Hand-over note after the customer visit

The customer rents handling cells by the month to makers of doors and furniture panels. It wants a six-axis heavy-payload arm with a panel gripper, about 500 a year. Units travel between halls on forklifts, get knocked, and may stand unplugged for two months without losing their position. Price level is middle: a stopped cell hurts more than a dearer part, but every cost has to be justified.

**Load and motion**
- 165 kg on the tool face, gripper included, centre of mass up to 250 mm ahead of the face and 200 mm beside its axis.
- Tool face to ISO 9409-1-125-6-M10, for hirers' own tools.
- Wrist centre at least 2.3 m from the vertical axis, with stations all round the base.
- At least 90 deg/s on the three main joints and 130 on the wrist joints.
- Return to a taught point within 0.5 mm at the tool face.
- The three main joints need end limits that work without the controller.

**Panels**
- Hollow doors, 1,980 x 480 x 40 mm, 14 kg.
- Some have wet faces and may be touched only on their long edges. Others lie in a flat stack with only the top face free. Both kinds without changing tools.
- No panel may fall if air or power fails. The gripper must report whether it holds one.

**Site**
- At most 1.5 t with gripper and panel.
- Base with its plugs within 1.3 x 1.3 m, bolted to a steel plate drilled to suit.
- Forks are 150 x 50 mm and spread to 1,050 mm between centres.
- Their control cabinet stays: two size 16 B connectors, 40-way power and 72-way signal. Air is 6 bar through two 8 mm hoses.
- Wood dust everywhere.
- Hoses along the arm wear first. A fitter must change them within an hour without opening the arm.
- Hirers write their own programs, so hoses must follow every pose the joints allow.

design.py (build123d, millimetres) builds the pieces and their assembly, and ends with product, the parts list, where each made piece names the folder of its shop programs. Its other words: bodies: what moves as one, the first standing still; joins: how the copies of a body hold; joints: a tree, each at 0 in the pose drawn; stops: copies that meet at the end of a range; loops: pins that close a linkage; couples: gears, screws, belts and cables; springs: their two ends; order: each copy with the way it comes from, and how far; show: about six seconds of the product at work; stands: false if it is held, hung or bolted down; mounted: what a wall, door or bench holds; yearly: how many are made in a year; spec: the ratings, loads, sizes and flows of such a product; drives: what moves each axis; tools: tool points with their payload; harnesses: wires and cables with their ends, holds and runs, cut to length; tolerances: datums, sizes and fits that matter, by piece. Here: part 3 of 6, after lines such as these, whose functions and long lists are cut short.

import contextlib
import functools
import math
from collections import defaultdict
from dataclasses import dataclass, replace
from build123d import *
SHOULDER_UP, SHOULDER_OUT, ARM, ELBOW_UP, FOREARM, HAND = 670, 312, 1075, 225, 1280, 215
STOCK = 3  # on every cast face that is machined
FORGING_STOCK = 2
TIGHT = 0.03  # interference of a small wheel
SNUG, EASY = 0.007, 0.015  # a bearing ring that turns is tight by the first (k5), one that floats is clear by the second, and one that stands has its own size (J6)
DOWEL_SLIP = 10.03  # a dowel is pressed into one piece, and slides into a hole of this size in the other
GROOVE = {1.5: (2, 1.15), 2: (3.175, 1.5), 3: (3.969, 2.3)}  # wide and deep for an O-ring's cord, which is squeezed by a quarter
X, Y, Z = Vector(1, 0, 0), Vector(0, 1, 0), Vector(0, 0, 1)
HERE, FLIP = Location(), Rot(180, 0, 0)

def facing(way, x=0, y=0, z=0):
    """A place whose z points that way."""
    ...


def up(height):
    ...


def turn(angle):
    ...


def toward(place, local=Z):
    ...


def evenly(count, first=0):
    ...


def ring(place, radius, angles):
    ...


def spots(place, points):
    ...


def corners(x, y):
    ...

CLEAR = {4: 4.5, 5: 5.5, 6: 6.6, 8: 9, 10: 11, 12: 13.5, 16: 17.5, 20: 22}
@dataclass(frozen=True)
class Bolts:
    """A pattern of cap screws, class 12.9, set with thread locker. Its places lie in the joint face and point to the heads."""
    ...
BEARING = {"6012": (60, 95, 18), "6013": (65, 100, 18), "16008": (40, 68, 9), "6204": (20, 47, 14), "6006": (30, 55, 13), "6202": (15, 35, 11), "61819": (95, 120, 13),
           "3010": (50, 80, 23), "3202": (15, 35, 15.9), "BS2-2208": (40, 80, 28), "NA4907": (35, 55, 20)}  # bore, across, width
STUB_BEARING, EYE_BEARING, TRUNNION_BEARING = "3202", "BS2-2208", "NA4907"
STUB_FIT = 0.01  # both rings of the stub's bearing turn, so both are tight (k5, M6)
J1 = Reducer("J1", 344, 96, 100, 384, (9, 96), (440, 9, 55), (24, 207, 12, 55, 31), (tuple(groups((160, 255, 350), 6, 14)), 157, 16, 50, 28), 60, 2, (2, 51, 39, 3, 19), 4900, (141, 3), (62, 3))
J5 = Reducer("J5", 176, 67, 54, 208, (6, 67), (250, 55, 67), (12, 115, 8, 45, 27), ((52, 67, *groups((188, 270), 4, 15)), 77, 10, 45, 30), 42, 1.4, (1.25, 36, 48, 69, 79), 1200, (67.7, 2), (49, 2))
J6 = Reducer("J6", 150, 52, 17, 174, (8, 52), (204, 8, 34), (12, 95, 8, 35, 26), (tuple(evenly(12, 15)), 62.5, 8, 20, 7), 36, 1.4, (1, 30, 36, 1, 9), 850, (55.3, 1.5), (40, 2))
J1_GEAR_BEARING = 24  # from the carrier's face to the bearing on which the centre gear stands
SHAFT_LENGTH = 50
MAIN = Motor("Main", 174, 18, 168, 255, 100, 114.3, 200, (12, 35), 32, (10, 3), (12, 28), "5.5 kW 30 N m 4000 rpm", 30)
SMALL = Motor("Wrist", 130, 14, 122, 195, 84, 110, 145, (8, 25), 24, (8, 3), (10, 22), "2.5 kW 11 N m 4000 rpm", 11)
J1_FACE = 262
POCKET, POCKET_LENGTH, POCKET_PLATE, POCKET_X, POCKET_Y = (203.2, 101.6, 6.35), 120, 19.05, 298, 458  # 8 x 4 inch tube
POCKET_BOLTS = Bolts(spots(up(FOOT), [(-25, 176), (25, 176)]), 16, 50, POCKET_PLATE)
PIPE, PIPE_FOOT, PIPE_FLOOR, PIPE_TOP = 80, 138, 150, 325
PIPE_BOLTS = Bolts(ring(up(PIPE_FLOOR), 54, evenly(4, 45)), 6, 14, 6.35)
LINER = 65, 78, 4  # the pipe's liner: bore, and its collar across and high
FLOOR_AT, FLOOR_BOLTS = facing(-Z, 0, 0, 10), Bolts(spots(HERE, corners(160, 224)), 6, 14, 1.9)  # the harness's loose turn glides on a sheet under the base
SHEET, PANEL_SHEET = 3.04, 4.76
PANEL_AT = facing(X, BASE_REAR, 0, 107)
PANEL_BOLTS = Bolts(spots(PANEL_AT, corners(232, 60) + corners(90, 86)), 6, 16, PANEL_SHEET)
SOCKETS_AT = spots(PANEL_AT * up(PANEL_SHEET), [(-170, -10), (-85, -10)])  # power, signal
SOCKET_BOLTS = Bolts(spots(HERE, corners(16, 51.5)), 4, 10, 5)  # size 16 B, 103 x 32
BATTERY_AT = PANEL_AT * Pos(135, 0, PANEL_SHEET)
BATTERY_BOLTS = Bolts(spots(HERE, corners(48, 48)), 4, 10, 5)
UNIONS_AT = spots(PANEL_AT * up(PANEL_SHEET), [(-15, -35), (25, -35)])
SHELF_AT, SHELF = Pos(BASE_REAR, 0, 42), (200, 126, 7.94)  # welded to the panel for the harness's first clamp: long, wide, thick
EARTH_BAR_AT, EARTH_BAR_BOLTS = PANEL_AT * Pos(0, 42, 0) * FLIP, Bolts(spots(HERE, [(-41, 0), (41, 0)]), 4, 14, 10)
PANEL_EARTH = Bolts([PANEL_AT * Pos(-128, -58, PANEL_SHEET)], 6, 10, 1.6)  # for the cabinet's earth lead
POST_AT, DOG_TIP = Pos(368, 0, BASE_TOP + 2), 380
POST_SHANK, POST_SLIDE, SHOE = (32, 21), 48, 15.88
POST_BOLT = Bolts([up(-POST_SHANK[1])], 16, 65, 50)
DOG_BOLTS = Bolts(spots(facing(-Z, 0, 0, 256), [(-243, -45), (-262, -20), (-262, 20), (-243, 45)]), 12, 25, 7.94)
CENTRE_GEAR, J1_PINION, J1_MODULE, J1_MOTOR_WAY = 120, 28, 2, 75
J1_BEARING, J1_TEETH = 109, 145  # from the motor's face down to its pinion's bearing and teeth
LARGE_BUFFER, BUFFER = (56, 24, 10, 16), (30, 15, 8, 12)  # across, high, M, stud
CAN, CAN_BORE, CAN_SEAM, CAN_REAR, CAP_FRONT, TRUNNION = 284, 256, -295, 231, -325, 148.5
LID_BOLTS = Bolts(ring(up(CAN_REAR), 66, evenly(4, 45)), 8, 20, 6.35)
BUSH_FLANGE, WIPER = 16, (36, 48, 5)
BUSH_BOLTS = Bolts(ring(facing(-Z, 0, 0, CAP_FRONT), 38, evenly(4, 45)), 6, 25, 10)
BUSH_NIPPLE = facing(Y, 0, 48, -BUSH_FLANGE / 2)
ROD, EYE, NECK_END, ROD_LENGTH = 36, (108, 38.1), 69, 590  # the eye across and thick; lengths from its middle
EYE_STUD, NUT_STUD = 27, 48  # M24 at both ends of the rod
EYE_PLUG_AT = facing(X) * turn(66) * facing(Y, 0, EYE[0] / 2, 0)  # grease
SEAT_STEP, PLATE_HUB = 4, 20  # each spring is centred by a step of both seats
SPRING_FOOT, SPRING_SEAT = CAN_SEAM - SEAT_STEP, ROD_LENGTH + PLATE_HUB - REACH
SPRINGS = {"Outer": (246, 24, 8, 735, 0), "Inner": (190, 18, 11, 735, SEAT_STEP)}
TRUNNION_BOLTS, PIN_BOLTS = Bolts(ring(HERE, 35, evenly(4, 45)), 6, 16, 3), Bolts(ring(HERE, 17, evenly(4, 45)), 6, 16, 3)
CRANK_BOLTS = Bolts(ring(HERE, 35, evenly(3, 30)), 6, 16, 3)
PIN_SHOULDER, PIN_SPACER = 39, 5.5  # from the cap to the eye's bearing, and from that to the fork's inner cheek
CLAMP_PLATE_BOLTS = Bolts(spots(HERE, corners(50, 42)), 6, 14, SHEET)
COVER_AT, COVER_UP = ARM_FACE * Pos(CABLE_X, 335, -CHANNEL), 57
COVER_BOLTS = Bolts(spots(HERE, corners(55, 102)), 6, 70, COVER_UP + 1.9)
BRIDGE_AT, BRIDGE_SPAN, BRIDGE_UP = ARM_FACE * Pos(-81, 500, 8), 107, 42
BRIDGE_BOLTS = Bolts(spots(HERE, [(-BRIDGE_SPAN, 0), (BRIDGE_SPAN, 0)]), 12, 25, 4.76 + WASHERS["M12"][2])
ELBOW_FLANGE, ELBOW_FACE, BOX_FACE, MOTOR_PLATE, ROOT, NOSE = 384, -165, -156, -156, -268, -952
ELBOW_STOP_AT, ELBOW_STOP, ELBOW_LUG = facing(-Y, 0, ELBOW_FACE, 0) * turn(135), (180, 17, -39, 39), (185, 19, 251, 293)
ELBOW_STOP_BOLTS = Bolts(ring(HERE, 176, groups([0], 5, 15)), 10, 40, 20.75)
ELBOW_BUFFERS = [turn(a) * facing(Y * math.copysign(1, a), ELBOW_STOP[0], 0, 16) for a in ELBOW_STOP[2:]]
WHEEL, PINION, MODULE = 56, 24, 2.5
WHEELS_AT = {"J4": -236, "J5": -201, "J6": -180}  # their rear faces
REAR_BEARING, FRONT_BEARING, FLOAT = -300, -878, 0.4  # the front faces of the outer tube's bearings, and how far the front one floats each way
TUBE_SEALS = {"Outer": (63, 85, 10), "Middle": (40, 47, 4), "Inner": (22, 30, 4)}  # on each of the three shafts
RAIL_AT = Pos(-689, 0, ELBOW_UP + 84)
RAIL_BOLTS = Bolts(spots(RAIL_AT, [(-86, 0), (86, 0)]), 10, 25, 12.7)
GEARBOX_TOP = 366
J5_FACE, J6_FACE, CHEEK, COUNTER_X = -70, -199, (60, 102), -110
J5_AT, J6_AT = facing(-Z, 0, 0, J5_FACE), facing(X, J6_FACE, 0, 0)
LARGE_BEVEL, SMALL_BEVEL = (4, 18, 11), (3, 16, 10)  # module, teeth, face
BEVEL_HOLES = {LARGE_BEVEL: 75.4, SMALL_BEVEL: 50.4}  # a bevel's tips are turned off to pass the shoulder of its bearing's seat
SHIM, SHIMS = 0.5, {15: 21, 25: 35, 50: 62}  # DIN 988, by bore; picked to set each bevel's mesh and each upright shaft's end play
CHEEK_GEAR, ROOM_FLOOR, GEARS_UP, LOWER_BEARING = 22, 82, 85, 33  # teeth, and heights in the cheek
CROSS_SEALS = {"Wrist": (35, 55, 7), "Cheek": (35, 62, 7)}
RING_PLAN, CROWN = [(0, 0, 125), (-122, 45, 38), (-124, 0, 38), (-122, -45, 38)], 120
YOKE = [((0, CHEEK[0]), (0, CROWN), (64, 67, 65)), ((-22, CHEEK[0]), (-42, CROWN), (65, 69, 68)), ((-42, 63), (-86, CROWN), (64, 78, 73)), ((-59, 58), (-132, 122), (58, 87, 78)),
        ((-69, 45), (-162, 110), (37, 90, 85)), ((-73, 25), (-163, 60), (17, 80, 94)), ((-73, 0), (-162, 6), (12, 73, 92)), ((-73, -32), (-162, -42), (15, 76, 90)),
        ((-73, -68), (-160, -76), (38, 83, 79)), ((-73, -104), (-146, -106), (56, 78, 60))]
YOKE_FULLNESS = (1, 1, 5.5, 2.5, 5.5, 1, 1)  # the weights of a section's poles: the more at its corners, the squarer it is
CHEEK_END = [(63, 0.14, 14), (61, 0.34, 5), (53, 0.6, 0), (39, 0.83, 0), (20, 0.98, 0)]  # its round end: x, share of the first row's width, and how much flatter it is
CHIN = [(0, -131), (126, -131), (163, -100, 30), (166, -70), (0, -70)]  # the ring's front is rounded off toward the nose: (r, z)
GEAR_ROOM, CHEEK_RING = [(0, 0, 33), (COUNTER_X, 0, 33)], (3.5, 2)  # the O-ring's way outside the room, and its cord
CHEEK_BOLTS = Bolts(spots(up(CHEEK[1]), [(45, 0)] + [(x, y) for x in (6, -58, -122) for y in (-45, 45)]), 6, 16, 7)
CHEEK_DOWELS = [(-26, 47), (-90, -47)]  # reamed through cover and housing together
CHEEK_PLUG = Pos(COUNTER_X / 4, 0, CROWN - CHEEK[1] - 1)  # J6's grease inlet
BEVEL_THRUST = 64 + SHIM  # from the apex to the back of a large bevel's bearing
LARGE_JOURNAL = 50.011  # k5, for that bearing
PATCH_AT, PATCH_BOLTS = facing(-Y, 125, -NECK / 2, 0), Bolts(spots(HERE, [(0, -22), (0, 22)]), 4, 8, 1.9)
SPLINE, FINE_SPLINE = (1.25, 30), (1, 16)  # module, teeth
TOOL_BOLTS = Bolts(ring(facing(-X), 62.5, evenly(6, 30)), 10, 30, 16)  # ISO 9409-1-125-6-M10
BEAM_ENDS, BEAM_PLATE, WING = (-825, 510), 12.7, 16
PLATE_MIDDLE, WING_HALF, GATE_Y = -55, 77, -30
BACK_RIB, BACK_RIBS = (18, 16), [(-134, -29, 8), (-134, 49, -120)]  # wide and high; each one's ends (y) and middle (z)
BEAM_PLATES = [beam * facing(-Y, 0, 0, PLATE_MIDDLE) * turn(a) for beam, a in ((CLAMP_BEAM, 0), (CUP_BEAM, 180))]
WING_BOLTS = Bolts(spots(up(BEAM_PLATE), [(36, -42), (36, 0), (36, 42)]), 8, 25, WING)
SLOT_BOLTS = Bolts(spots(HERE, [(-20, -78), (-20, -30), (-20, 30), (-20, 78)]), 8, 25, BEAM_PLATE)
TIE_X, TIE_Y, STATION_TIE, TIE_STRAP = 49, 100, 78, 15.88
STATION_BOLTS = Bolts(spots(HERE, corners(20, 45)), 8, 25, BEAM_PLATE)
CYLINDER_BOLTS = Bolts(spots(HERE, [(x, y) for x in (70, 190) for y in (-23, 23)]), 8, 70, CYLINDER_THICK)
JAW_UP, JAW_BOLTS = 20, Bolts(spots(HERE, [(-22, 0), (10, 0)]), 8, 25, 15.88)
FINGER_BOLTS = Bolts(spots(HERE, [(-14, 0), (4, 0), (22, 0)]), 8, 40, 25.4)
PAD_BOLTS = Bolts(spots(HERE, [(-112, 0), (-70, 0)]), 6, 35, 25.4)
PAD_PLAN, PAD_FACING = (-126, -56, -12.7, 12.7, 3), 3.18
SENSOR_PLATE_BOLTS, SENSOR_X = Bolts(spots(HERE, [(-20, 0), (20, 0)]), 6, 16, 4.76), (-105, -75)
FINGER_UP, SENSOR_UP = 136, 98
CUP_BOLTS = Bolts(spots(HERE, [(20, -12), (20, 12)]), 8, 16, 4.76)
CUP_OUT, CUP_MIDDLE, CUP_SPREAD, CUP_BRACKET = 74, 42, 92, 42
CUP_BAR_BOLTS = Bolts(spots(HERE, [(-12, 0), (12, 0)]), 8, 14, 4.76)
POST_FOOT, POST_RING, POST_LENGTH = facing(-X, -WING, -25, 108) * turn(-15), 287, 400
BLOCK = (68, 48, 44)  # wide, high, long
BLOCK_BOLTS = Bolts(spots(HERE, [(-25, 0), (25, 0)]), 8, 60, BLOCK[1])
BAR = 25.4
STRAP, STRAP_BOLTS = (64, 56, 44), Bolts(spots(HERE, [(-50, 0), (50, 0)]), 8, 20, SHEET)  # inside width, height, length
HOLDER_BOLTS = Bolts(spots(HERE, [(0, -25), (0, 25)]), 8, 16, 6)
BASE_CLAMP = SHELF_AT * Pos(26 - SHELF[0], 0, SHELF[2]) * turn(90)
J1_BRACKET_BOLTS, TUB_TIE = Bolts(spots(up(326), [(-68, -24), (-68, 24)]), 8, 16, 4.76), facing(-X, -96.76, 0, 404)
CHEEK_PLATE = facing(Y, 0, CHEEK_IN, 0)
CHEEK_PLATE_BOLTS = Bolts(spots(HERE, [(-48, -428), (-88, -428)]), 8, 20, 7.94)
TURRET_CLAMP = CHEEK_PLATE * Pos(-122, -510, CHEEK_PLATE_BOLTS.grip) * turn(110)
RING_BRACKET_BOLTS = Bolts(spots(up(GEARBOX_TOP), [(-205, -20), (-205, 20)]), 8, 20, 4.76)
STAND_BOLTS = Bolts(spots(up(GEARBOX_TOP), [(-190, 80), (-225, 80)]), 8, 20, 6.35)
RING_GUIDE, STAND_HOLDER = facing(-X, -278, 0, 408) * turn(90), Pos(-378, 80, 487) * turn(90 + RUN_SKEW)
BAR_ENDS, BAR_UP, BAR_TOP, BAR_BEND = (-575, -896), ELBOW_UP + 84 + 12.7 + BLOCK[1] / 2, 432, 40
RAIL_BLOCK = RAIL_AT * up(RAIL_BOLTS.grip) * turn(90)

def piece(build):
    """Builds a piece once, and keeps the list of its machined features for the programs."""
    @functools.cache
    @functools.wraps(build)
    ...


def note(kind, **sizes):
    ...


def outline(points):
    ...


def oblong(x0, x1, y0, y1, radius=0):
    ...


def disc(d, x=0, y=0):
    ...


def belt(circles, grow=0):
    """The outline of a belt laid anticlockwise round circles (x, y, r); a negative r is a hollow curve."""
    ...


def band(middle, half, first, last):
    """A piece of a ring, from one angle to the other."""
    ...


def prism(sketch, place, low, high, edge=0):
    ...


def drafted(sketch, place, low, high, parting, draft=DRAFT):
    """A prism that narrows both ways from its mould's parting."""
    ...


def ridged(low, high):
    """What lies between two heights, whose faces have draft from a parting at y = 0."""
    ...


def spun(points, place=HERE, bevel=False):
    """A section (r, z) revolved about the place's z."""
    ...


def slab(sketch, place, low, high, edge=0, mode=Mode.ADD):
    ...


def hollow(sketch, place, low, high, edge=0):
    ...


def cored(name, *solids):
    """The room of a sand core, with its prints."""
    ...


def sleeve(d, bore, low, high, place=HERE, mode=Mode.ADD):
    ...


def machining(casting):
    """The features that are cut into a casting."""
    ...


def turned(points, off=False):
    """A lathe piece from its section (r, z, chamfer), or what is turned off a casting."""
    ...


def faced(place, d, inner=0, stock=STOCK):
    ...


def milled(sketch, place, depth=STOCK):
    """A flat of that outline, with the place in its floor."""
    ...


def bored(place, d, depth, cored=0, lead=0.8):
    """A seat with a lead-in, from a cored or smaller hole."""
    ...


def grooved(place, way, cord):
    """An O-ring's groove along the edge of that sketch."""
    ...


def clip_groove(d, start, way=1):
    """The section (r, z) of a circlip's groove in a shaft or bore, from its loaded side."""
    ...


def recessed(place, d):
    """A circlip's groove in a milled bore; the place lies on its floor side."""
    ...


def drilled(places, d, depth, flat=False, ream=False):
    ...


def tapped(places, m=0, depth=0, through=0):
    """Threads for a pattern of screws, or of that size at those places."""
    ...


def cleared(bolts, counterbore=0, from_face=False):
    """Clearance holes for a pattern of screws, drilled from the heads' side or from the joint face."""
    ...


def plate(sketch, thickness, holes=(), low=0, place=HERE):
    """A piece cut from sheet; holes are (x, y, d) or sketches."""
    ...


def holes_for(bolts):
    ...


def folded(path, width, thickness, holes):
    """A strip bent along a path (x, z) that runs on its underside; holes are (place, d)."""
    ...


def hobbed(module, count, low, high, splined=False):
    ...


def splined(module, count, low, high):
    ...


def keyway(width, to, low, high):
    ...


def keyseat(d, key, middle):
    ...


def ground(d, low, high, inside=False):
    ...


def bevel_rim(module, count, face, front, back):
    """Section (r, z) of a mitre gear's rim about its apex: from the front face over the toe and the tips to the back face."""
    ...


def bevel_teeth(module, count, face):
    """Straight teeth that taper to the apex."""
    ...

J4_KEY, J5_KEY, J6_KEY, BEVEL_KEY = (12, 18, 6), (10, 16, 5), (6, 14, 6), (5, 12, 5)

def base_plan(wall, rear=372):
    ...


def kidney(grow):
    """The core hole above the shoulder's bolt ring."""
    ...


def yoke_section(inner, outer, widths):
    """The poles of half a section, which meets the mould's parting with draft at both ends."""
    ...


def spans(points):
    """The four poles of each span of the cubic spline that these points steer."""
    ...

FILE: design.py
def yoke():
    """The tilting housing's cheek and web, and the cheek's cover, as one form."""
    end = [((x, CHEEK[0] + less), (x, CROWN - less), [narrow * width for width in YOKE[0][2]]) for x, narrow, less in CHEEK_END]
    sections = [yoke_section(*row) for row in end + YOKE]
    skin = [Face.make_bezier_surface(list(poles), [[weight] * 4 for weight in YOKE_FULLNESS]) for poles in zip(*map(spans, zip(*sections)))]
    rims = [Edge.make_bezier(*poles, weights=list(YOKE_FULLNESS)) for poles in (sections[0], sections[-1])]
    return Solid(Shell(skin + [face.mirror(Plane.XZ) for face in skin] + [Face(Wire([rim, rim.mirror(Plane.XZ)])) for rim in rims])).fix()


@piece
def make_tilt_housing():
    low, high = CHEEK
    nose, gear_room = facing(-X), belt(GEAR_ROOM)
    with BuildPart() as housing:
        add(yoke().split(Plane.XY.offset(high + STOCK), Keep.BOTTOM))
        add(spun([(0, 76), (10, 76), (103, 143, 16), (104, 165 + STOCK), (0, 165 + STOCK)], nose))
        add(prism(belt(RING_PLAN), HERE, -125 - STOCK, -80) & ridged(-200, -88) & spun(CHIN))
        cored("fork", spun([(0, -160), (J5.body / 2 - STOCK, -152), (J5.body / 2 - STOCK, -91), (110, -91), (110, -50), (107, -36), (88, -31), (28, 0), (28, ROOM_FLOOR + STOCK), (0, ROOM_FLOOR + STOCK)]))
        cored("nose", spun([(0, 92), (18, 92), (27, 100), (27, 108), (44, 126), (70, 144), (84, 144), (84, 200), (0, 206)], nose), prism(disc(57, COUNTER_X), HERE, 10, LOWER_BEARING - 4))
        slab(disc(65, COUNTER_X), HERE, LOWER_BEARING - 4, low + 10)  # closes the counter shaft's seat all round
        cored("gear room", prism(belt(GEAR_ROOM, -STOCK), HERE, ROOM_FLOOR + STOCK, 170) & ridged(0, 160), prism(disc(44, COUNTER_X), HERE, 20, 90))
        with machining(housing):
            under, front = facing(-Z, 0, 0, -125), nose * up(165)
            milled(belt(RING_PLAN, 10), under)
            bored(under, J5.body + 0.05, 38, J5.body - 2 * STOCK)
            tapped(J5.case_bolts(J5_AT, True))
            milled(oblong(-180, 74, -92, 92, 20), up(high))
            milled(gear_room, up(ROOM_FLOOR), high - ROOM_FLOOR)
            bored(up(ROOM_FLOOR), CROSS_SEALS["Cheek"][1], ROOM_FLOOR - low + 1, 56)
            bored(Pos(COUNTER_X, 0, ROOM_FLOOR), 55, ROOM_FLOOR - LOWER_BEARING, 44)
            bored(Pos(COUNTER_X, 0, LOWER_BEARING), BEVEL_HOLES[SMALL_BEVEL], 5, 44, 0)
            bored(Pos(COUNTER_X / 2, 0, ROOM_FLOOR), 35, 11)
            drilled([Pos(COUNTER_X / 2, 0, ROOM_FLOOR - 11)], 27, 1.5, flat=True)  # clears the bearing's inner ring
            drilled(spots(up(high), CHEEK_DOWELS), 6, 9, ream=True)
            tapped(CHEEK_BOLTS)
            faced(front, 226, 150)
            bored(front, J6.body + 0.05, 19, 168)
            tapped(J6.case_bolts(J6_AT))
    return housing.part


@piece
def make_tool_frame():
    low, high, front = PLATE_MIDDLE - WING_HALF, PLATE_MIDDLE + WING_HALF, facing(X)
    left, right = ([tuple((plate_at * Pos(x, 0, BEAM_PLATE + z)).position)[:2] for x, z in ((4, WING), (4, 0), (64, 0), (4, WING + 28))] for plate_at in BEAM_PLATES)
    with BuildPart() as frame:
        add([drafted(sketch, front, -WING, top, -WING, 2) for sketch, top in ((oblong(-160, 105, low, high), 0), (disc(164), 3 + STOCK), (oblong(-66, 16, 60, 134, 12), 0))])  # plate, hub, and an ear for the conduit's post
        slab(oblong(4, 66, -WING_HALF, WING_HALF), BEAM_PLATES, BEAM_PLATE - STOCK, BEAM_PLATE + WING)
        slab(outline([left[3], left[0], (-4, -156), (-4, -70), (4, -70), (24, -165)]), HERE, low, low + 15)  # ribs
        slab(outline([left[3], left[0], (-4, -156), (-4, -100), (10, -100), (24, -165)]), HERE, high - 15, high)
        slab(outline([right[3], right[0], (-4, 101), (-4, 70), (4, 70), (24, 110)]), HERE, low, low + 15)
        slab(oblong(4, 18, -WING_HALF, WING_HALF), BEAM_PLATES[0], BEAM_PLATE + 4, BEAM_PLATE + WING + 28)
        wide, proud = BACK_RIB  # ribs on the plate's back carry the clamp beam past the window to the hub
        add([drafted(oblong(start, end, z - wide / 2, z + wide / 2, 8), front, -WING - proud, -WING, -WING, 3) for start, end, z in BACK_RIBS])
        hollow(oblong(-140, -92, low + 24, high - 24, 10), front, -30, 10)
        add(spun([(0, -WING), (25, -WING), (26, 10), (0, 10)], front), mode=Mode.SUBTRACT)
        with machining(frame):
            faced(facing(-Z, -WING / 2, GATE_Y, low + 1), 36, stock=4)  # where the gate is cut off
            faced(facing(X), 170, 79.96, 6)
            faced(facing(X, 3), 84, 30)
            cleared(TOOL_BOLTS, from_face=True)
            drilled([facing(X, 0, 62.5, 0)], DOWEL_SLIP, 17, ream=True)
            for plate_at in BEAM_PLATES:
                milled(oblong(-8, 67, -90, 90, 10), plate_at * up(BEAM_PLATE) * FLIP, 8)
                cleared(WING_BOLTS.at(plate_at), from_face=True)
            tapped(BLOCK_BOLTS.at(POST_FOOT).places, 8, through=WING)
    return frame.part


# ================================================================ pieces on the base
@piece
def make_fork_pocket():
    wide, high, wall = POCKET
    with BuildPart() as pocket:
        slab(oblong(-wide / 2, wide / 2, -high / 2, high / 2, 2 * wall), facing(X), -POCKET_LENGTH / 2, POCKET_LENGTH / 2)
        hollow(oblong(wall - wide / 2, wide / 2 - wall, wall - high / 2, high / 2 - wall, wall), facing(X), -POCKET_LENGTH / 2, POCKET_LENGTH / 2)
    return pocket.part


@piece
def make_base_floor():
    with BuildPart() as floor:
        plate(base_plan(18, 334), FLOOR_BOLTS.grip, holes_for(FLOOR_BOLTS))
    return floor.part


@piece
def make_pocket_plate():
    with BuildPart() as part:
        plate(oblong(-51, 51, -80, 202, 6), POCKET_PLATE, holes_for(POCKET_BOLTS))
    return part.part


@piece
def make_connector_panel():
    flat = (PANEL_AT * up(PANEL_SHEET)).inverse()
    sockets, battery = [flat * at for at in SOCKETS_AT], flat * BATTERY_AT
    with BuildPart() as panel:
        windows = [oblong(-17, 17, -41, 41, 3).moved(at) for at in sockets] + [oblong(-42.5, 42.5, -42.5, 42.5, 16).moved(battery)]
        plate(oblong(-246, 246, -96, 96, 6), PANEL_SHEET, holes_for(PANEL_BOLTS.at(PANEL_AT.inverse())) + windows + [disc(12.5).moved(flat * at) for at in UNIONS_AT])
        patterns = (*map(SOCKET_BOLTS.at, sockets), BATTERY_BOLTS.at(battery), EARTH_BAR_BOLTS.at(PANEL_AT.inverse() * EARTH_BAR_AT * FLIP))
        tapped([p * up(PANEL_SHEET) for bolts in patterns for p in bolts.places], 4, through=PANEL_SHEET)
        tapped(PANEL_EARTH.at(PANEL_AT.inverse()).places, PANEL_EARTH.m, through=PANEL_SHEET)
    return panel.part


@piece
def make_cable_pipe():
    with BuildPart() as pipe:
        turned([(36.5, 0, 1.5), (PIPE / 2, 0, 0.8), (PIPE / 2, PIPE_TOP - PIPE_FOOT, 0.8), (36.5, PIPE_TOP - PIPE_FOOT, 1.5)])
    return pipe.part


@piece
def make_pipe_liner():
    """The harness turns on this, clear of the steel; it hangs by its collar on the pipe's top, which is z = 0."""
    (bore, collar, high), foot = LINER, PIPE_FOOT - PIPE_TOP - 3
    with BuildPart() as liner:
        turned([(bore / 2, foot, 2.5), (36.55, foot, 0.8), (36.55, 0), (collar / 2, 0), (collar / 2, high, 0.8), (bore / 2, high, 3)])
    return liner.part


@piece
def make_panel_shelf():
    long, wide, thick = SHELF
    with BuildPart() as shelf:
        plate(outline([(0, -wide / 2), (0, wide / 2), (-long, wide / 2, 8), (-long, -wide / 2, 8)]), thick)
        tapped(STRAP_BOLTS.at(SHELF_AT.inverse() * BASE_CLAMP).places, STRAP_BOLTS.m, through=thick)
    return shelf.part


@piece
def make_pipe_flange():
    with BuildPart() as flange:
        plate(disc(124), PIPE_BOLTS.grip, holes_for(PIPE_BOLTS) + [(0, 0, PIPE + 0.3)])
    return flange.part


@piece
def make_base_post():
    shank, deep = POST_SHANK
    seat = POST_BOLT.grip - deep
    with BuildPart() as post:
        turned([(8.75, -deep), (shank / 2, -deep, 0.8), (shank / 2, 0), (28, 0, 1), (28, 16), (26, 26), (21, 36), (19, 44), (19, 62), (21, 66), (21, 73, 1), (13, 73), (13, seat), (8.75, seat)])
    return post.part


@piece
def make_stop_shoe():
    """It slides under the base's top, and keeps the post upright in its slot."""
    with BuildPart() as shoe:
        plate(oblong(-26, 26, -35, 35, 4), SHOE)
        tapped([up(SHOE)], POST_BOLT.m, through=SHOE)
    return shoe.part


@piece
def make_name_plate():
    with BuildPart() as part:
        plate(oblong(-32, 32, -13, 13, 1), 0.76)
    return part.part

@piece
def make_dog():
    side = [(-228, 60, 4), (-285, 60, 10), (35 - DOG_TIP, 16, 20), (-DOG_TIP, 16, 4)]
    with BuildPart() as dog:
        plate(outline(side + [(x, -y, r) for x, y, r in side[::-1]]), DOG_BOLTS.grip, holes_for(DOG_BOLTS))
    return dog.part


# ================================================================ gears and shafts
def journal(d):
    return (d + SNUG) / 2


def wheel_seat(d):
    """The radius of a shaft under a wheel: tight by twice the scatter of grinding."""
    return (d + max(TIGHT, math.ceil(d / 12) / 100)) / 2


def gear_rim(module, count, low, high):
    return [(module * (count + 2) / 2, low), (module * (count + 2) / 2, high)]


CENTRE_SEAT, CENTRE_SHOULDER = 279, 101


@piece
def make_centre_gear():
    """J1's hollow sun gear, with a seat for the wheel that drives it. It stands on its lower bearing by a shoulder, through which the hob runs out."""
    module, sun, _, front, back = J1.first_stage
    foot, low, high = J1_FACE - J1_GEAR_BEARING, J1_FACE - back, J1_FACE - front
    with BuildPart() as gear:
        turned([(41.275, 225, 0.8), (47.5, 225, 0.8), (47.5, foot), (CENTRE_SHOULDER / 2, foot), (CENTRE_SHOULDER / 2, low), *gear_rim(module, sun, low, high),
                (48, high), (48, CENTRE_SEAT - 3), (52.5, CENTRE_SEAT - 3), (52.5, CENTRE_SEAT),
                (wheel_seat(100), CENTRE_SEAT), (wheel_seat(100), 302, 0.5), (journal(95), 302), (journal(95), 315, 0.8), (41.275, 315, 0.8)])
        hobbed(module, sun, foot, high)
        keyseat(100, J4_KEY, CENTRE_SEAT + 11)
        ground(95, 225, foot)
        ground(2 * wheel_seat(100), CENTRE_SEAT, 302)
        ground(95 + SNUG, 302, 315)
    return gear.part


def motor_seat(motor, length):
    keyway(motor.key[0], motor.shaft / 2 + motor.key[1] + 0.3, 0, length)
    ground(motor.shaft + EASY, 0, length, True)


# A pinion slides on its motor's key, and a screw in the shaft's end draws it against the shoulder, which is z = 0
J1_LEDGE = 64


@piece
def make_j1_pinion():
    bore, hub, seat, low = (MAIN.shaft + EASY) / 2, 24, J1_BEARING - 6, J1_TEETH - 6
    with BuildPart() as gear:
        turned([(bore, 0, 0.5), (hub, 0, 0.8), (hub, seat - 6), (36, seat - 6, 0.5), (36, seat, 0.5), (journal(65), seat), (journal(65), seat + 18, 0.8), (hub, seat + 18), (hub, low),
                *gear_rim(J1_MODULE, J1_PINION, low, low + 20), (20, low + 20, 0.5), (20, J1_LEDGE), (bore, J1_LEDGE)])
        hobbed(J1_MODULE, J1_PINION, low, low + 20)
        motor_seat(MAIN, J1_LEDGE)
        ground(65 + SNUG, seat, seat + 18)
    return gear.part


def pinion_sizes(joint):
    """Where a wrist pinion's teeth begin, and where its washer lies."""
    low = MOTOR_PLATE - 6 - WHEELS_AT[joint]
    return low, max(low + 5, SHAFT_LENGTH - 5)


@piece
def make_wrist_pinion(joint):
    bore, hub, (low, ledge) = (SMALL.shaft + EASY) / 2, 20, pinion_sizes(joint)
    high = low + 18
    end = [(hub, high), (hub, ledge, 0.8)] if ledge > high else [(16, high, 0.5), (16, ledge)]
    with BuildPart() as gear:
        turned([(bore, 0, 0.5), (hub, 0, 0.8), (hub, low), *gear_rim(MODULE, PINION, low, high), *end, (bore, ledge)])
        hobbed(MODULE, PINION, low, high)
        motor_seat(SMALL, ledge)
    return gear.part


def wheel(count, bore, key, width, hub=(0, 0), seat=None, module=MODULE):
    """A keyed spur gear from its rear face; the hub is (across, length), the seat a bearing and how deep its circlip lies."""
    length, rear, floor = width + hub[1], [(bore / 2, 0, 0.5)], 0
    if seat:
        (_, across, wide), rim = BEARING[seat[0]], seat[1]
        floor, r, groove = rim + wide, (across - SNUG) / 2, clip_groove(across, rim, -1)
        rear = [(bore / 2, floor), (r, floor), (r, rim), *groove[1:3], (r, groove[3][1]), (r, 0, 0.5)]
    root = [(hub[0] / 2 + 8, width), (hub[0] / 2, width + 8)] if seat else [(hub[0] / 2, width)]
    front = [*root, (hub[0] / 2, length, 0.8)] if hub[1] else []
    with BuildPart() as gear:
        turned([*rear, *gear_rim(module, count, 0, width), *front, (bore / 2, length, 0.5)])
        hobbed(module, count, 0, width)
        keyway(key[0], bore / 2 + 0.4 * key[2] + 0.3, 0, length)
        ground(bore, floor, length, True)
        if seat:
            ground(2 * r, 0, floor, True)
    return gear.part


@piece
def make_centre_wheel():
    return wheel(CENTRE_GEAR, 100, J4_KEY, 20, module=J1_MODULE)


# Each of these three clamps the inner ring of its own shaft's bearing with its hub, and the first two carry the next shaft's bearing
@piece
def make_j4_wheel():
    return wheel(WHEEL, 58, J4_KEY, 18, (76, 28), ("16008", 5))


@piece
def make_j5_wheel():
    return wheel(WHEEL, 38, J5_KEY, 18, (48, 22), ("6204", 4))


@piece
def make_j6_wheel():
    return wheel(WHEEL, 19, J6_KEY, 18, (26, 7))


@piece
def make_cheek_gear():
    return wheel(CHEEK_GEAR, 19, J6_KEY, 16)


# The three shafts are drawn along the forearm's x; each tube's rear end holds the seal of the shaft inside it
OUTER_END, MIDDLE_END, MIDDLE_BEARING, INNER_BEARING = -256, -221, -250, -219
SHAFT_KEYS = {"outer tube": (-271, -908), "middle tube": (-232.5,), "inner shaft": (-190,)}


def seal_seat(which, end, bore):
    _, across, width = TUBE_SEALS[which]
    return [(across / 2, end, 0.3), (across / 2, end - width), (bore, end - width)]


@piece
def make_outer_tube():
    bore, land, front, rear = 22.225, TUBE_SEALS["Outer"][0] / 2, FRONT_BEARING + 18, REAR_BEARING
    with BuildPart() as tube:
        turned([(bore, -920, 0.5), (wheel_seat(58), -920, 0.8), (wheel_seat(58), -895), (journal(60), -895, 0.3), (journal(60), front), (land, front, 0.3), (land, front + 17), (31.75, front + 17),
                (31.75, rear - 17), (land, rear - 17), (land, rear, 0.3), (journal(60), rear), (journal(60), rear + 18, 0.3),
                (wheel_seat(58), rear + 18), (wheel_seat(58), OUTER_END, 0.8), *seal_seat("Middle", OUTER_END, bore)])
        for middle in SHAFT_KEYS["outer tube"]:
            keyseat(58, J4_KEY, middle)
        for radius, low, high in ((wheel_seat(58), -920, -895), (journal(60), -895, front), (land, front, front + 17), (land, rear - 17, rear), (journal(60), rear, rear + 18), (wheel_seat(58), rear + 18, OUTER_END)):
            ground(2 * radius, low, high)
    return tube.part


@piece
def make_middle_tube():
    bore, seat, groove = 14.2875, MIDDLE_BEARING + 9, clip_groove(40, MIDDLE_BEARING, -1)[::-1]
    with BuildPart() as tube:
        turned([(bore, -1207, 0.5), (20, -1207, 0.8), (20, -1175), (17.1, -1175), (17.1, -1162), (20.6375, -1159), (20.6375, -264), (journal(40), -263), (journal(40), groove[0][1]), *groove[1:3],
                (journal(40), MIDDLE_BEARING), (journal(40), seat, 0.3), (wheel_seat(38), seat), (wheel_seat(38), MIDDLE_END, 0.8), *seal_seat("Inner", MIDDLE_END, bore)])
        hobbed(*SPLINE, -1207, -1175, True)
        keyseat(38, J5_KEY, *SHAFT_KEYS["middle tube"])
        ground(40 + SNUG, -263, seat)
        ground(2 * wheel_seat(38), seat, MIDDLE_END)
    return tube.part


@piece
def make_inner_shaft():
    land, seat = TUBE_SEALS["Inner"][0] / 2, INNER_BEARING + 14
    with BuildPart() as shaft:
        turned([(0, -1170), (9, -1170, 0.8), (9, -1142), (6.7, -1142), (6.7, -1129), (11.1125, -1124), (11.1125, -232), (land, -232), (land, INNER_BEARING, 0.3), (journal(20), INNER_BEARING), (journal(20), seat - 1),
                (wheel_seat(19), seat), (wheel_seat(19), -180, 0.8), (0, -180)])
        hobbed(*FINE_SPLINE, -1170, -1142, True)
        keyseat(19, J6_KEY, *SHAFT_KEYS["inner shaft"])
        ground(2 * land, -232, INNER_BEARING)
        ground(20 + SNUG, INNER_BEARING, seat - 1)
        ground(19 + TIGHT, seat, -180)
    return shaft.part


# Bevel gears and their shafts are drawn from the apex
BEVEL_BORE, BEVEL_HUB, BEVEL_BACK = 15 + SNUG - TIGHT, 19, 31
STUB_SEAT = BEVEL_BACK + SHIM + BEARING[STUB_BEARING][2]


@piece
def make_large_bevel():
    module, count = SPLINE
    socket, seat = module * (count / 2 - 0.9), BEARING[STUB_BEARING][1] - STUB_FIT
    with BuildPart() as gear:
        turned([(13.5, STUB_SEAT), (seat / 2, STUB_SEAT), (seat / 2, 32, 0.5), *bevel_rim(*LARGE_BEVEL, 32, 41), (LARGE_JOURNAL / 2, 41), (LARGE_JOURNAL / 2, 100, 0.8),
                (socket, 100), (socket, 77), (20.5, 77), (20.5, 72.8), (13.5, 72.8)])
        bevel_teeth(*LARGE_BEVEL)
        splined(module, count, 77, 100)
        ground(LARGE_JOURNAL, 41, 100)
        ground(seat, 32, STUB_SEAT, True)
    return gear.part


@piece
def make_small_bevel():
    """Its hub carries the thrust, through a shim, to a shoulder or to a bearing's inner ring."""
    with BuildPart() as gear:
        turned([(BEVEL_BORE / 2, 19, 0.4), *bevel_rim(*SMALL_BEVEL, 19, 29), (BEVEL_HUB / 2, 29), (BEVEL_HUB / 2, BEVEL_BACK), (BEVEL_BORE / 2, BEVEL_BACK, 0.4)])
        bevel_teeth(*SMALL_BEVEL)
        keyway(BEVEL_KEY[0], 9.8, 19, BEVEL_BACK)
        ground(BEVEL_BORE, 19, BEVEL_BACK, True)
    return gear.part


@piece
def make_thrust_sleeve(face):
    """Carries a large bevel's thrust from its bearing to the reducer's carrier, whose face is that far from the apex."""
    with BuildPart() as part:
        turned([(36.5, BEVEL_THRUST, 0.4), (39.95, BEVEL_THRUST, 0.4), (39.95, face, 0.4), (36.5, face, 0.4)])
    return part.part


BEVEL_SEAT, SHAFT_TOP = [(0, 15), (journal(15), 15, 0.5)], CHEEK[1] + BEARING["6202"][2]
GEAR_SEAT = [(wheel_seat(19), GEARS_UP), (wheel_seat(19), CHEEK[1], 0.5), (journal(15), CHEEK[1]), (journal(15), SHAFT_TOP, 0.5), (0, SHAFT_TOP)]


def gear_end():
    """The keyseat and the ground seats of a cheek shaft's upper end."""
    keyseat(19, J6_KEY, GEARS_UP + 8)
    ground(19 + TIGHT, GEARS_UP, CHEEK[1])
    ground(15 + SNUG, CHEEK[1], SHAFT_TOP)


@piece
def make_j6_stub():
    module, count = FINE_SPLINE
    seat, socket = 15 + STUB_FIT, 14.287 / 2  # 9/16 inch drill
    with BuildPart() as stub:
        turned([(0, 15), (seat / 2, 15, 0.5), (seat / 2, STUB_SEAT), (10, STUB_SEAT), (10, STUB_SEAT + 3), (13, STUB_SEAT + 3), (13, 135, 0.5),
                (socket, 135), (socket, 108), (9.4, 108), (9.4, 104), (socket, 104), (socket, 103), (0, 103)])
        keyseat(15, BEVEL_KEY, 22)
        splined(module, count, 108, 135)
        ground(seat, 15, STUB_SEAT)
    return stub.part


@piece
def make_cross_shaft():
    shoulder, collar, land = BEVEL_BACK + SHIM, LOWER_BEARING + BEARING["6006"][2], CROSS_SEALS["Cheek"][0]
    with BuildPart() as shaft:
        turned([*BEVEL_SEAT, (journal(15), shoulder), (journal(30), shoulder, 0.5), (journal(30), collar), (land / 2, collar, 0.5), (land / 2, 76), (13, GEARS_UP), *GEAR_SEAT])
        keyseat(15, BEVEL_KEY, 22)
        ground(15 + SNUG, 15, shoulder)
        ground(30 + SNUG, shoulder, collar)
        ground(land, collar, 76)  # under the lip seals
        gear_end()
    return shaft.part


@piece
def make_idler_shaft():
    foot = ROOM_FLOOR - BEARING["6202"][2]
    with BuildPart() as shaft:
        turned([(0, foot), (journal(15), foot, 0.5), (journal(15), ROOM_FLOOR), (11.5, ROOM_FLOOR), (11.5, GEARS_UP), *GEAR_SEAT])
        ground(15 + SNUG, foot, ROOM_FLOOR)
        gear_end()
    return shaft.part


# ================================================================ wrist covers and flange
@piece
def make_cheek_cover():
    """It holds the top bearings of the three upright shafts, and takes the bevels' thrust."""
    seats, face = [facing(-Z, x) for x in (0, COUNTER_X / 2, COUNTER_X)], up(-CHEEK[1])
    with BuildPart() as cover:
        add(yoke().moved(face).split(Plane.XY.offset(1 - STOCK), Keep.TOP))
        with machining(cover):
            milled(oblong(-172, 74, -92, 92, 20), FLIP, STOCK - 1)
            for seat in seats:
                bored(seat, 35, 11 + SHIM)
                bored(seat * up(-11 - SHIM), 25, 0.7, lead=0)
            drilled([facing(-Z, x, y) for x, y in CHEEK_DOWELS], 6, CROWN - CHEEK[1], ream=True)
            grooved(FLIP, belt(GEAR_ROOM, CHEEK_RING[0]), CHEEK_RING[1])
            cleared(CHEEK_BOLTS.at(face), CROWN - CHEEK[1] - CHEEK_BOLTS.grip)
            faced(CHEEK_PLUG, 18, stock=1)
            tapped([CHEEK_PLUG], 10, through=CHEEK_PLUG.position.Z)
    return cover.part


@piece
def make_j5_cover():
    """On z = 0 against the reducer's case."""
    across, front, back = J5.flange
    bolts = J5.case_bolts(up(-back), True)
    rim = bolts.grip - (back - front)
    with BuildPart() as cover:
        turned([(0, 14), (88, 14), (88, 0, 0.8), (across / 2, 0, 0.8), (across / 2, rim, 2), (106, rim), (100, 25), (0, 25)])
        drilled(bolts.heads, CLEAR[bolts.m], rim + 0.5)
        tapped([up(25)], 10, through=11)  # grease outlet
    return cover.part


@piece
def make_patch():
    with BuildPart() as patch:
        plate(oblong(-22, 22, -28, 28, 8), PATCH_BOLTS.grip, holes_for(PATCH_BOLTS))
    return patch.part


@piece
def make_tool_flange():
    """ISO 9409-1-125-6-M10; z runs from the tool's face to the reducer."""
    thick = HAND + J6_FACE
    with BuildPart() as flange:
        turned([(0, 6), (40, 6), (40, 0, 0.8), (80, 0, 1), (80, thick + 4, 0.5), (J6.carrier / 2 + 0.025, thick + 4, 0.5), (J6.carrier / 2 + 0.025, thick), (0, thick)])
        cleared(J6.out_bolts(up(thick)), thick - J6.out_screws[4])
        tapped(ring(FLIP, 62.5, evenly(6, 30)), 10, through=thick)
        drilled([FLIP * Pos(62.5, 0, 0)], 10, thick + 0.5, ream=True)
        tapped([up(6) * FLIP], 10, through=thick - 6)  # grease outlet
    return flange.part


# ================================================================ balancer
@piece
def make_rod_eye():
    """Drop-forged; its middle is the origin."""
    (across, thick), (_, seat, width) = EYE, BEARING[EYE_BEARING]
    face, half, slope = facing(X, thick / 2), thick / 2 + FORGING_STOCK, math.tan(math.radians(7))
    with BuildPart() as eye:
        hole, rim, neck, end = seat / 2 - 8, across / 2, thick / 2 - 0.5, NECK_END + FORGING_STOCK
        add(spun([(hole, 0), (hole + half * slope, half, 3), (rim - half * slope, half, 3), (rim, 0), (rim - half * slope, -half, 3), (hole + half * slope, -half, 3)], facing(X)))
        add(prism(disc(2 * neck), HERE, seat / 2 + 4, end + 5) & drafted(disc(2 * end + 3.6), facing(X), -half, half, 0, 7))
        with machining(eye):
            for way in (X, -X):
                faced(facing(way, way.X * thick / 2), across + 4, seat - 24, FORGING_STOCK)
            bored(face, seat - 8, thick + 0.5, seat - 16, 0)
            bored(face, seat, (thick + width) / 2, seat - 8, 0.5)
            recessed(facing(X, width / 2), seat)
            faced(up(NECK_END), thick + 6, stock=FORGING_STOCK + 3)
            tapped([up(NECK_END)], 24, through=NECK_END - seat / 2 + 3)
            tapped([EYE_PLUG_AT], 10, through=(across - seat) / 2 + 1)
    return eye.part


@piece
def make_rod():
    """Ground bar, screwed into its eye against the shoulder, with locking compound."""
    foot, tip = NECK_END - EYE_STUD, ROD_LENGTH + NUT_STUD
    with BuildPart() as rod:
        turned([(0, tip), (12, tip, 1.5), (12, ROD_LENGTH + 6), (10, ROD_LENGTH + 4), (10, ROD_LENGTH), (ROD / 2, ROD_LENGTH, 1),
                (ROD / 2, NECK_END, 1), (10, NECK_END), (10, NECK_END - 4), (12, NECK_END - 6), (12, foot, 1.5), (0, foot)])
        ground(ROD, NECK_END, ROD_LENGTH)
    return rod.part


@piece
def make_rod_bush():
    _, wiper, deep = WIPER
    with BuildPart() as bush:
        turned([(ROD / 2 + 0.04, deep - BUSH_FLANGE), (wiper / 2, deep - BUSH_FLANGE), (wiper / 2, -BUSH_FLANGE, 0.5), (48, -BUSH_FLANGE, 1), (48, 0), (27.98, 0), (27.98, 70, 1), (ROD / 2 + 0.04, 70, 1)])
        cleared(BUSH_BOLTS.at(up(-CAP_FRONT)), BUSH_FLANGE - BUSH_BOLTS.grip)
        tapped([BUSH_NIPPLE], 10, 11)
        drilled([BUSH_NIPPLE], 3, 31)
    return bush.part


@piece
def make_spring_plate():
    """On z = 0 against the outer spring; the nut lies in its back."""
    outer, inner = (across / 2 - wire - 0.5 for across, wire, *_ in SPRINGS.values())
    with BuildPart() as part:
        turned([(12.1, -PLATE_HUB, 0.5), (40, -PLATE_HUB), (inner, -2 * SEAT_STEP), (inner, -SEAT_STEP), (outer, -SEAT_STEP, 1), (outer, 0), (122, 0, 1), (122, 5), (105, 14), (30, 14), (30, 2), (12.1, 2, 0.5)])
    return part.part


@piece
def make_spring(which):
    """The room that the coils fill"""
    across, wire, *_ = SPRINGS[which]
    with BuildPart() as spring:
        sleeve(across, across - 2 * wire, 0, SPRING_SEAT - SPRING_FOOT)
    return spring.part


@piece
def make_balancer_lid():
    with BuildPart() as lid:
        plate(disc(160), LID_BOLTS.grip, holes_for(LID_BOLTS))
    return lid.part


@piece
def make_trunnion():
    """On z = 0 against its cap. The grease comes out on the side that carries no load."""
    bore, _, width = BEARING[TRUNNION_BEARING]
    shoulder, seat = TRUNNION + 0.7 - 178, TRUNNION - 1.5 - 178
    with BuildPart() as pin:
        turned([(0, seat - width - 1), (journal(bore), seat - width - 1, 1), (journal(bore), seat), (20.5, seat), (20.5, shoulder), (24.98, shoulder, 0.5), (24.98, 0, 0.5), (0, 0)])
        tapped(PIN_BOLTS)
        drilled([HERE], 5, width / 2 + 2 - seat)
        drilled([facing(-X, -bore / 2 - 0.5, 0, seat - width / 2)], 3, bore / 2)
        ground(bore + SNUG, seat - width - 1, seat)
    return pin.part


@piece
def make_trunnion_cap():
    with BuildPart() as cap:
        turned([(0, 0), (47.5, 0, 0.5), (47.5, 10, 1), (0, 10)])
        for bolts in (TRUNNION_BOLTS, PIN_BOLTS):
            cleared(bolts, 7)
        tapped([up(10)], 10, through=10)
    return cap.part


@piece
def make_crank_pin():
    """It slides through the eye's bearing (g6), whose inner ring lies between its shoulder and the spacer."""
    seat = BEARING[EYE_BEARING][0] - EASY
    with BuildPart() as pin:
        turned([(0, -92), (seat / 2, -92, 1), (seat / 2, -PIN_SHOULDER), (25, -PIN_SHOULDER, 0.5), (25, 0), (44, 0), (44, 10, 1), (0, 10)])
        cleared(CRANK_BOLTS, 7)
        ground(seat, -92, -PIN_SHOULDER)
        ground(50, -PIN_SHOULDER, 0)
    return pin.part


@piece
def make_pin_spacer():
    with BuildPart() as spacer:
        turned([(20.1, 0, 0.5), (24, 0, 0.3), (24, PIN_SPACER, 0.3), (20.1, PIN_SPACER, 0.5)])
    return spacer.part


@piece
def make_elbow_stop():
    """It lies on the elbow's flange, and has a buffer at each end."""
    thick = 31.75
    with BuildPart() as stop:
        plate(band(*ELBOW_STOP), thick)
        cleared(ELBOW_STOP_BOLTS, thick - ELBOW_STOP_BOLTS.grip)
        tapped(ELBOW_BUFFERS, BUFFER[2], BUFFER[3] + 2)
    return stop.part


# ================================================================ brackets and covers
def holes_in(bolts):
    return [(place, CLEAR[bolts.m]) for place in bolts.places]


def hat(reach, half, height):
    return [(-reach, 0), (-half, 0), (-half, height), (half, height), (half, 0), (reach, 0)]


@piece
def make_cable_strap():
    width, height, length = STRAP
    with BuildPart() as strap:
        folded(hat(63, width / 2, height), length, SHEET, holes_in(STRAP_BOLTS))
    return strap.part


@piece
def make_clamp_plate():
    with BuildPart() as part:
        plate(oblong(-64, 64, -52, 52, 6), SHEET, holes_for(CLAMP_PLATE_BOLTS) + holes_for(STRAP_BOLTS))
    return part.part


@piece
def make_cheek_plate():
    with BuildPart() as part:
        plate(outline([(-112, -408, 6), (-26, -408, 6), (-26, -500), (-78, -570, 6), (-176, -580, 6), (-184, -496, 20), (-156, -446)]), CHEEK_PLATE_BOLTS.grip, holes_for(CHEEK_PLATE_BOLTS))
        tapped(STRAP_BOLTS.at(CHEEK_PLATE.inverse() * TURRET_CLAMP).places, 8, through=CHEEK_PLATE_BOLTS.grip)
    return part.part


J1_BRACKET = up(326) * turn(180)


@piece
def make_j1_bracket():
    """A cable tie through its two upper holes keeps the arm's bundle off the run that twists."""
    flat, face = J1_BRACKET.inverse(), -TUB_TIE.position.X
    with BuildPart() as bracket:
        folded([(56, 0), (face, 0), (face, 108)], 70, J1_BRACKET_BOLTS.grip, holes_in(J1_BRACKET_BOLTS.at(flat)) + [(flat * up(z) * TUB_TIE, 11) for z in (-14, 14)])
    return bracket.part


@piece
def make_arm_cover():
    with BuildPart() as cover:
        folded([(-68, -24), (-68, 0), (68, 0), (68, -24)], 230, COVER_BOLTS.grip - COVER_UP, holes_in(COVER_BOLTS))
    return cover.part


@piece
def make_spacer():
    with BuildPart() as spacer:
        turned([(3.3, 0), (6.35, 0, 0.5), (6.35, COVER_UP, 0.5), (3.3, COVER_UP)])
    return spacer.part


@piece
def make_kidney_cover():
    with BuildPart() as cover:
        plate(kidney(0), 6)
    return cover.part


BRIDGE_HOLDER = up(BRIDGE_UP + 4.76)


@piece
def make_bridge():
    with BuildPart() as bridge:
        folded(hat(BRIDGE_SPAN + 22, 76, BRIDGE_UP), 66, 4.76, holes_in(BRIDGE_BOLTS) + holes_in(HOLDER_BOLTS.at(BRIDGE_HOLDER)))
    return bridge.part


@piece
def make_holder_plate():
    with BuildPart() as part:
        plate(oblong(-44, 44, -40, 40, 8), 4.76, holes_for(HOLDER_BOLTS))
    return part.part


RING_BRACKET, STAND = up(GEARBOX_TOP), Pos(0, 80, GEARBOX_TOP)


@piece
def make_ring_bracket():
    flat = RING_BRACKET.inverse()
    with BuildPart() as bracket:
        folded([(RING_GUIDE.position.X, 70), (RING_GUIDE.position.X, 0), (-184, 0)], 68, 4.76, holes_in(RING_BRACKET_BOLTS.at(flat)) + holes_in(HOLDER_BOLTS.at(flat * RING_GUIDE)))
    return bracket.part


@piece
def make_holder_stand():
    flat = STAND.inverse()
    top = (flat * STAND_HOLDER).position.Z - STAND_BOLTS.grip
    with BuildPart() as stand:
        folded([(-416, top), (-330, top), (-250, 0), (-176, 0)], 48, STAND_BOLTS.grip, holes_in(STAND_BOLTS.at(flat)) + holes_in(HOLDER_BOLTS.at(flat * STAND_HOLDER)))
    return stand.part


@piece
def make_rail():
    flat = RAIL_AT.inverse()
    with BuildPart() as rail:
        plate(oblong(-112, 112, -34, 34, 4), RAIL_BOLTS.grip, holes_for(RAIL_BOLTS.at(flat)))
        tapped(BLOCK_BOLTS.at(flat * RAIL_BLOCK).places, 8, through=RAIL_BOLTS.grip)
    return rail.part


@piece
def make_bar_block():
    """A slit collar: one of its screws draws the slit shut."""
    wide, high, length = BLOCK
    with BuildPart() as block:
        extrude(oblong(-wide / 2, wide / 2, -length / 2, length / 2), high)
        bored(facing(-Y, 0, -length / 2, high / 2), BAR + 0.04, length, BAR - 2, 0.5)
        hollow(oblong(0, wide, -length, length), HERE, high / 2 - 1, high / 2 + 1)
        note("slit", place=Pos(BAR / 2 - 3, 0, high / 2 - 1), width=2, length=length)
        cleared(BLOCK_BOLTS)
    return block.part


@piece
def make_bent_bar():
    (rear, front), top = BAR_ENDS, BAR_TOP - BAR_UP
    with BuildPart() as bar:
        with BuildLine(Plane.XZ):
            FilletPolyline((rear, 0), (front, 0), (front, top), radius=BAR_BEND)
        with BuildSketch(Plane.YZ.offset(rear)):
            Circle(BAR / 2)
        sweep()
    return bar.part


SET_SCREWS = [facing(way, *(way * (BAR / 2 + 10) + Z * -24)) for way in (X, -X)]


@piece
def make_bar_head():
    with BuildPart() as head:
        turned([(0, -8), (BAR / 2 + 0.05, -8), (BAR / 2 + 0.05, -40, 0.8), (34, -40, 1.5), (34, 0, 1), (0, 0)])
        tapped(HOLDER_BOLTS)
        tapped([at * up(34 - BAR / 2 - 10) for at in SET_SCREWS], 8, through=22)
    return head.part


@piece
def make_tool_post():
    with BuildPart() as post:
        extrude(disc(BAR), POST_LENGTH)
    return post.part


# ================================================================ gripper
def beam_section(depth):
    """An 80 wide slotted profile about its middle: the outline and its hollows."""
    slot = [(-4.1, 0), (-4.1, 4.3), (-7, 4.3), (-7, 11.2), (-5, 13), (5, 13), (7, 11.2), (7, 4.3), (4.1, 4.3), (4.1, 0)]
    points, high = [], depth / 2
    for a, half, away in zip(evenly(4), (40, high, 40, high), (high, 40, high, 40)):
        side = [(2 - half, 0)] + [(middle + x, deep) for middle in ((-20, 20) if half == 40 else (0,)) for x, deep in slot] + [(half - 2, 0)]
        points += [tuple(Vector(x, deep - away).rotate(Axis.Z, a))[:2] for x, deep in side]
    arms = [(37, 10), (10, 10), (10, 37), (-10, 37), (-10, 10), (-37, 10)]
    middle = arms + [(-x, -y) for x, y in arms] if depth == 80 else corners(10, high - 3)
    return points, [middle] + [[(x + u, y + v) for u, v in corners(3.5, 3.5)] for x, y in corners(33.5, high - 6.5)]


@piece
def make_beam(depth):
    points, hollows = beam_section(depth)
    with BuildPart() as beam:
        slab(Face(outline(points).outer_wire(), [outline(h).outer_wire() for h in hollows]), HERE, *BEAM_ENDS)
    return beam.part


def tie_bolts(rows, depth):
    """The long screws that draw a strap against the back of a beam."""
    return Bolts(spots(up(-depth), [(x, y) for y in rows for x in (-TIE_X, TIE_X)]), 10, depth + 30, depth + BEAM_PLATE)


@piece
def make_beam_plate():
    with BuildPart() as part:
        plate(oblong(-61, 61, -115, 115, 10), BEAM_PLATE, holes_for(SLOT_BOLTS) + holes_for(tie_bolts((-TIE_Y, TIE_Y), 80)))
        tapped(WING_BOLTS.places, 8, through=BEAM_PLATE)
    return part.part


@piece
def make_tie_strap():
    with BuildPart() as strap:
        plate(oblong(-63, 63, -16, 16, 6), TIE_STRAP)
        tapped(spots(up(TIE_STRAP), [(-TIE_X, 0), (TIE_X, 0)]), 10, through=TIE_STRAP)
    return strap.part


@piece
def make_station_plate():
    with BuildPart() as part:
        windows = [(x, 0, 44) for x in (-160, -104, 104, 160)]
        plate(outline([(-215, -60, 5), (215, -60, 5), (215, 60, 5), (140, 60), (62, 96, 8), (-62, 96, 8), (-140, 60), (-215, 60, 5)]), BEAM_PLATE,
              holes_for(STATION_BOLTS) + holes_for(tie_bolts([STATION_TIE], 80)) + windows)
        tapped([p for a in (0, 180) for p in CYLINDER_BOLTS.at(up(BEAM_PLATE) * turn(a)).places], 8, through=BEAM_PLATE)
    return part.part


@piece
def make_upright():
    top = up(JAW_BOLTS.grip)
    with BuildPart() as upright:
        plate(oblong(-32, 32, -150, 150, 3), JAW_BOLTS.grip, holes_for(JAW_BOLTS) + [(0, y, 28) for y in (-SENSOR_UP, -45, 45, SENSOR_UP)])
        tapped([p for y in (-FINGER_UP, FINGER_UP) for p in FINGER_BOLTS.at(top * Pos(0, y, 0)).places], 8, through=JAW_BOLTS.grip)
        tapped([p for y in (-SENSOR_UP, SENSOR_UP) for p in SENSOR_PLATE_BOLTS.at(top * Pos(0, y, 0)).places], 6, through=JAW_BOLTS.grip)
    return upright.part


@piece
def make_finger():
    half = FINGER_BOLTS.grip / 2
    with BuildPart() as finger:
        extrude(oblong(-135, 32, -half, half), FINGER_BOLTS.grip)
        cleared(FINGER_BOLTS)
        cleared(PAD_BOLTS)
    return finger.part


@piece
def make_pad():
    thick = round(JAW_BOLTS.grip - PAD_FACING, 2)
    with BuildPart() as pad:
        plate(oblong(*PAD_PLAN), thick)
        tapped([p * up(thick) for p in PAD_BOLTS.places], 6, through=thick)
    return pad.part


@piece
def make_pad_facing():
    with BuildPart() as rubber:
        plate(oblong(*PAD_PLAN), PAD_FACING)
    return rubber.part


@piece
def make_sensor_plate():
    with BuildPart() as part:
        plate(oblong(-122, 30, -16, 16, 4), SENSOR_PLATE_BOLTS.grip, holes_for(SENSOR_PLATE_BOLTS))
        tapped([Pos(x, 0, SENSOR_PLATE_BOLTS.grip) for x in SENSOR_X], 12, through=SENSOR_PLATE_BOLTS.grip)
    return part.part


CUP_BAR, SWITCH_AT = facing(X, CUP_OUT + 4.76, 0, -CUP_MIDDLE) * turn(90), facing(X, 112, 0, -26)


@piece
def make_cup_bracket():
    with BuildPart() as bracket:
        folded([(4, 0), (CUP_OUT, 0), (CUP_OUT, -CUP_MIDDLE - 24)], CUP_BRACKET, 4.76, holes_in(CUP_BOLTS) + holes_in(CUP_BAR_BOLTS.at(CUP_BAR)))
    return bracket.part


@piece
def make_cup_bar():
    with BuildPart() as bar:
        plate(oblong(-CUP_SPREAD - 18, CUP_SPREAD + 18, -18, 18, 8), 7.94)
        tapped([p * up(7.94) for p in CUP_BAR_BOLTS.places], 8, through=7.94)
        tapped([Pos(x, 0, 7.94) for x in (-CUP_SPREAD, CUP_SPREAD)], 12, through=7.94)
    return bar.part


@piece
def make_switch_bracket():
    with BuildPart() as bracket:
        folded([(4, 0), (SWITCH_AT.position.X - 4.76, 0), (SWITCH_AT.position.X - 4.76, -44)], CUP_BRACKET, 4.76, holes_in(CUP_BOLTS))
        tapped([SWITCH_AT], 12, through=4.76)
    return bracket.part


# ================================================================ where the copies go, and in which order
PLACES, BODIES, JOINS, BENCHES = defaultdict(list), defaultdict(list), [], [[]]
SCREWS, JOINTS, COUPLES = set(), [], []


def xyz(v):
    return [round(a, 6) for a in v]


def copies(name, body, places):
    places = places if isinstance(places, list) else [places]
    names = [f"{name}-{len(PLACES[name]) + k + 1}" for k in range(len(places))]
    PLACES[name] += places
    BODIES[body] += names
    return names


def put(names, way, travel=0):
    """A step of the order: straight in from that way, or along a list of moves."""
    BENCHES[-1].append({"put": names, **({"path": [xyz(move) for move in way]} if isinstance(way, list) else {"from": xyz(way), "travel": travel})})


def fit(name, body, places, way=None, travel=120, **joins):
    """Puts copies on a body, each from the side that its z points to, unless a way is given."""
    names, steps = copies(name, body, places), defaultdict(list)
    for copy, place in zip(names, PLACES[name][-len(names):]):
        steps[tuple(xyz(toward(place))) if way is None else ()].append(copy)
        JOINS.extend([copy, other, how] for how, other in joins.items())
    for side, together in steps.items():
        put(together, way or Vector(side), travel)
    return names[0]

@contextlib.contextmanager
def bench(name, way, travel=0):
    """What is built aside, and then put on as one."""
    BENCHES.append([])
    yield
    steps = BENCHES.pop()
    BENCHES[-1].append({"group": name, "steps": steps})
    put(["@" + name], way, travel)


def screw(bolts, frame, body, aside=None, deep=0, **sizes):
    """Screws go straight in; in a recess each comes from aside first, by that move or, for a number, along its radius."""
    bolts = replace(bolts, **sizes).at(frame)
    SCREWS.add((bolts.m, bolts.length))
    name = f"Screw M{bolts.m}x{bolts.length}"
    if aside is None:
        fit(name, body, bolts.heads, travel=bolts.length + 2 + deep)
    for head in [] if aside is None else bolts.heads:
        fit(name, body, head, [toward(head) * (bolts.length + 1), aside if isinstance(aside, Vector) else toward(head, X) * aside])


def bolt_and_nut(bolts, frame, body, behind, length):
    """Screws that go on through so much more, into nuts."""
    screw(bolts, frame, body, length=length)
    fit("Nut M8", body, [frame * p * up(-behind) * FLIP for p in bolts.places], travel=14)


def bearing(kind, place, way, travel, inner, outer):
    """Both rings, each as (body, the copy that it is pressed on or into, or None if it floats)."""
    rings = []
    for side, (body, seat) in (("inner", inner), ("outer", outer)):
        rings += copies(f"Bearing {kind} {side}", body, place)
        JOINS.extend([[rings[-1], seat, "press"]] if seat else [])
    put(rings + (copies(f"Bearing {kind} balls", "stub bearing", place) if kind == STUB_BEARING else []), way, travel)


def sunk(cord):
    """From a face to the middle of the O-ring in it."""
    return up(-GROOVE[cord][1] / 2)


def key(size, body, shaft_at, d, middle, way=None):
    fit("Key {0}x{2}x{1}".format(*size), body, shaft_at * facing(X, d / 2 - 0.6 * size[2], 0, middle), way, 30)


def hinge(name, on, moves, place, axis, **more):
    JOINTS.append({"name": name, "type": "hinge", "on": on, "moves": moves, "at": xyz(place.position), "axis": xyz(axis), **more})


def geared(body, on, place, axis, drive, ratio, between, **more):
    """A body that turns on another as a joint's gearing makes it."""
    hinge(body, on, body, place, axis)
    COUPLES.append({"follows": body, "drive": drive, "ratio": ratio, "between": between, **more})
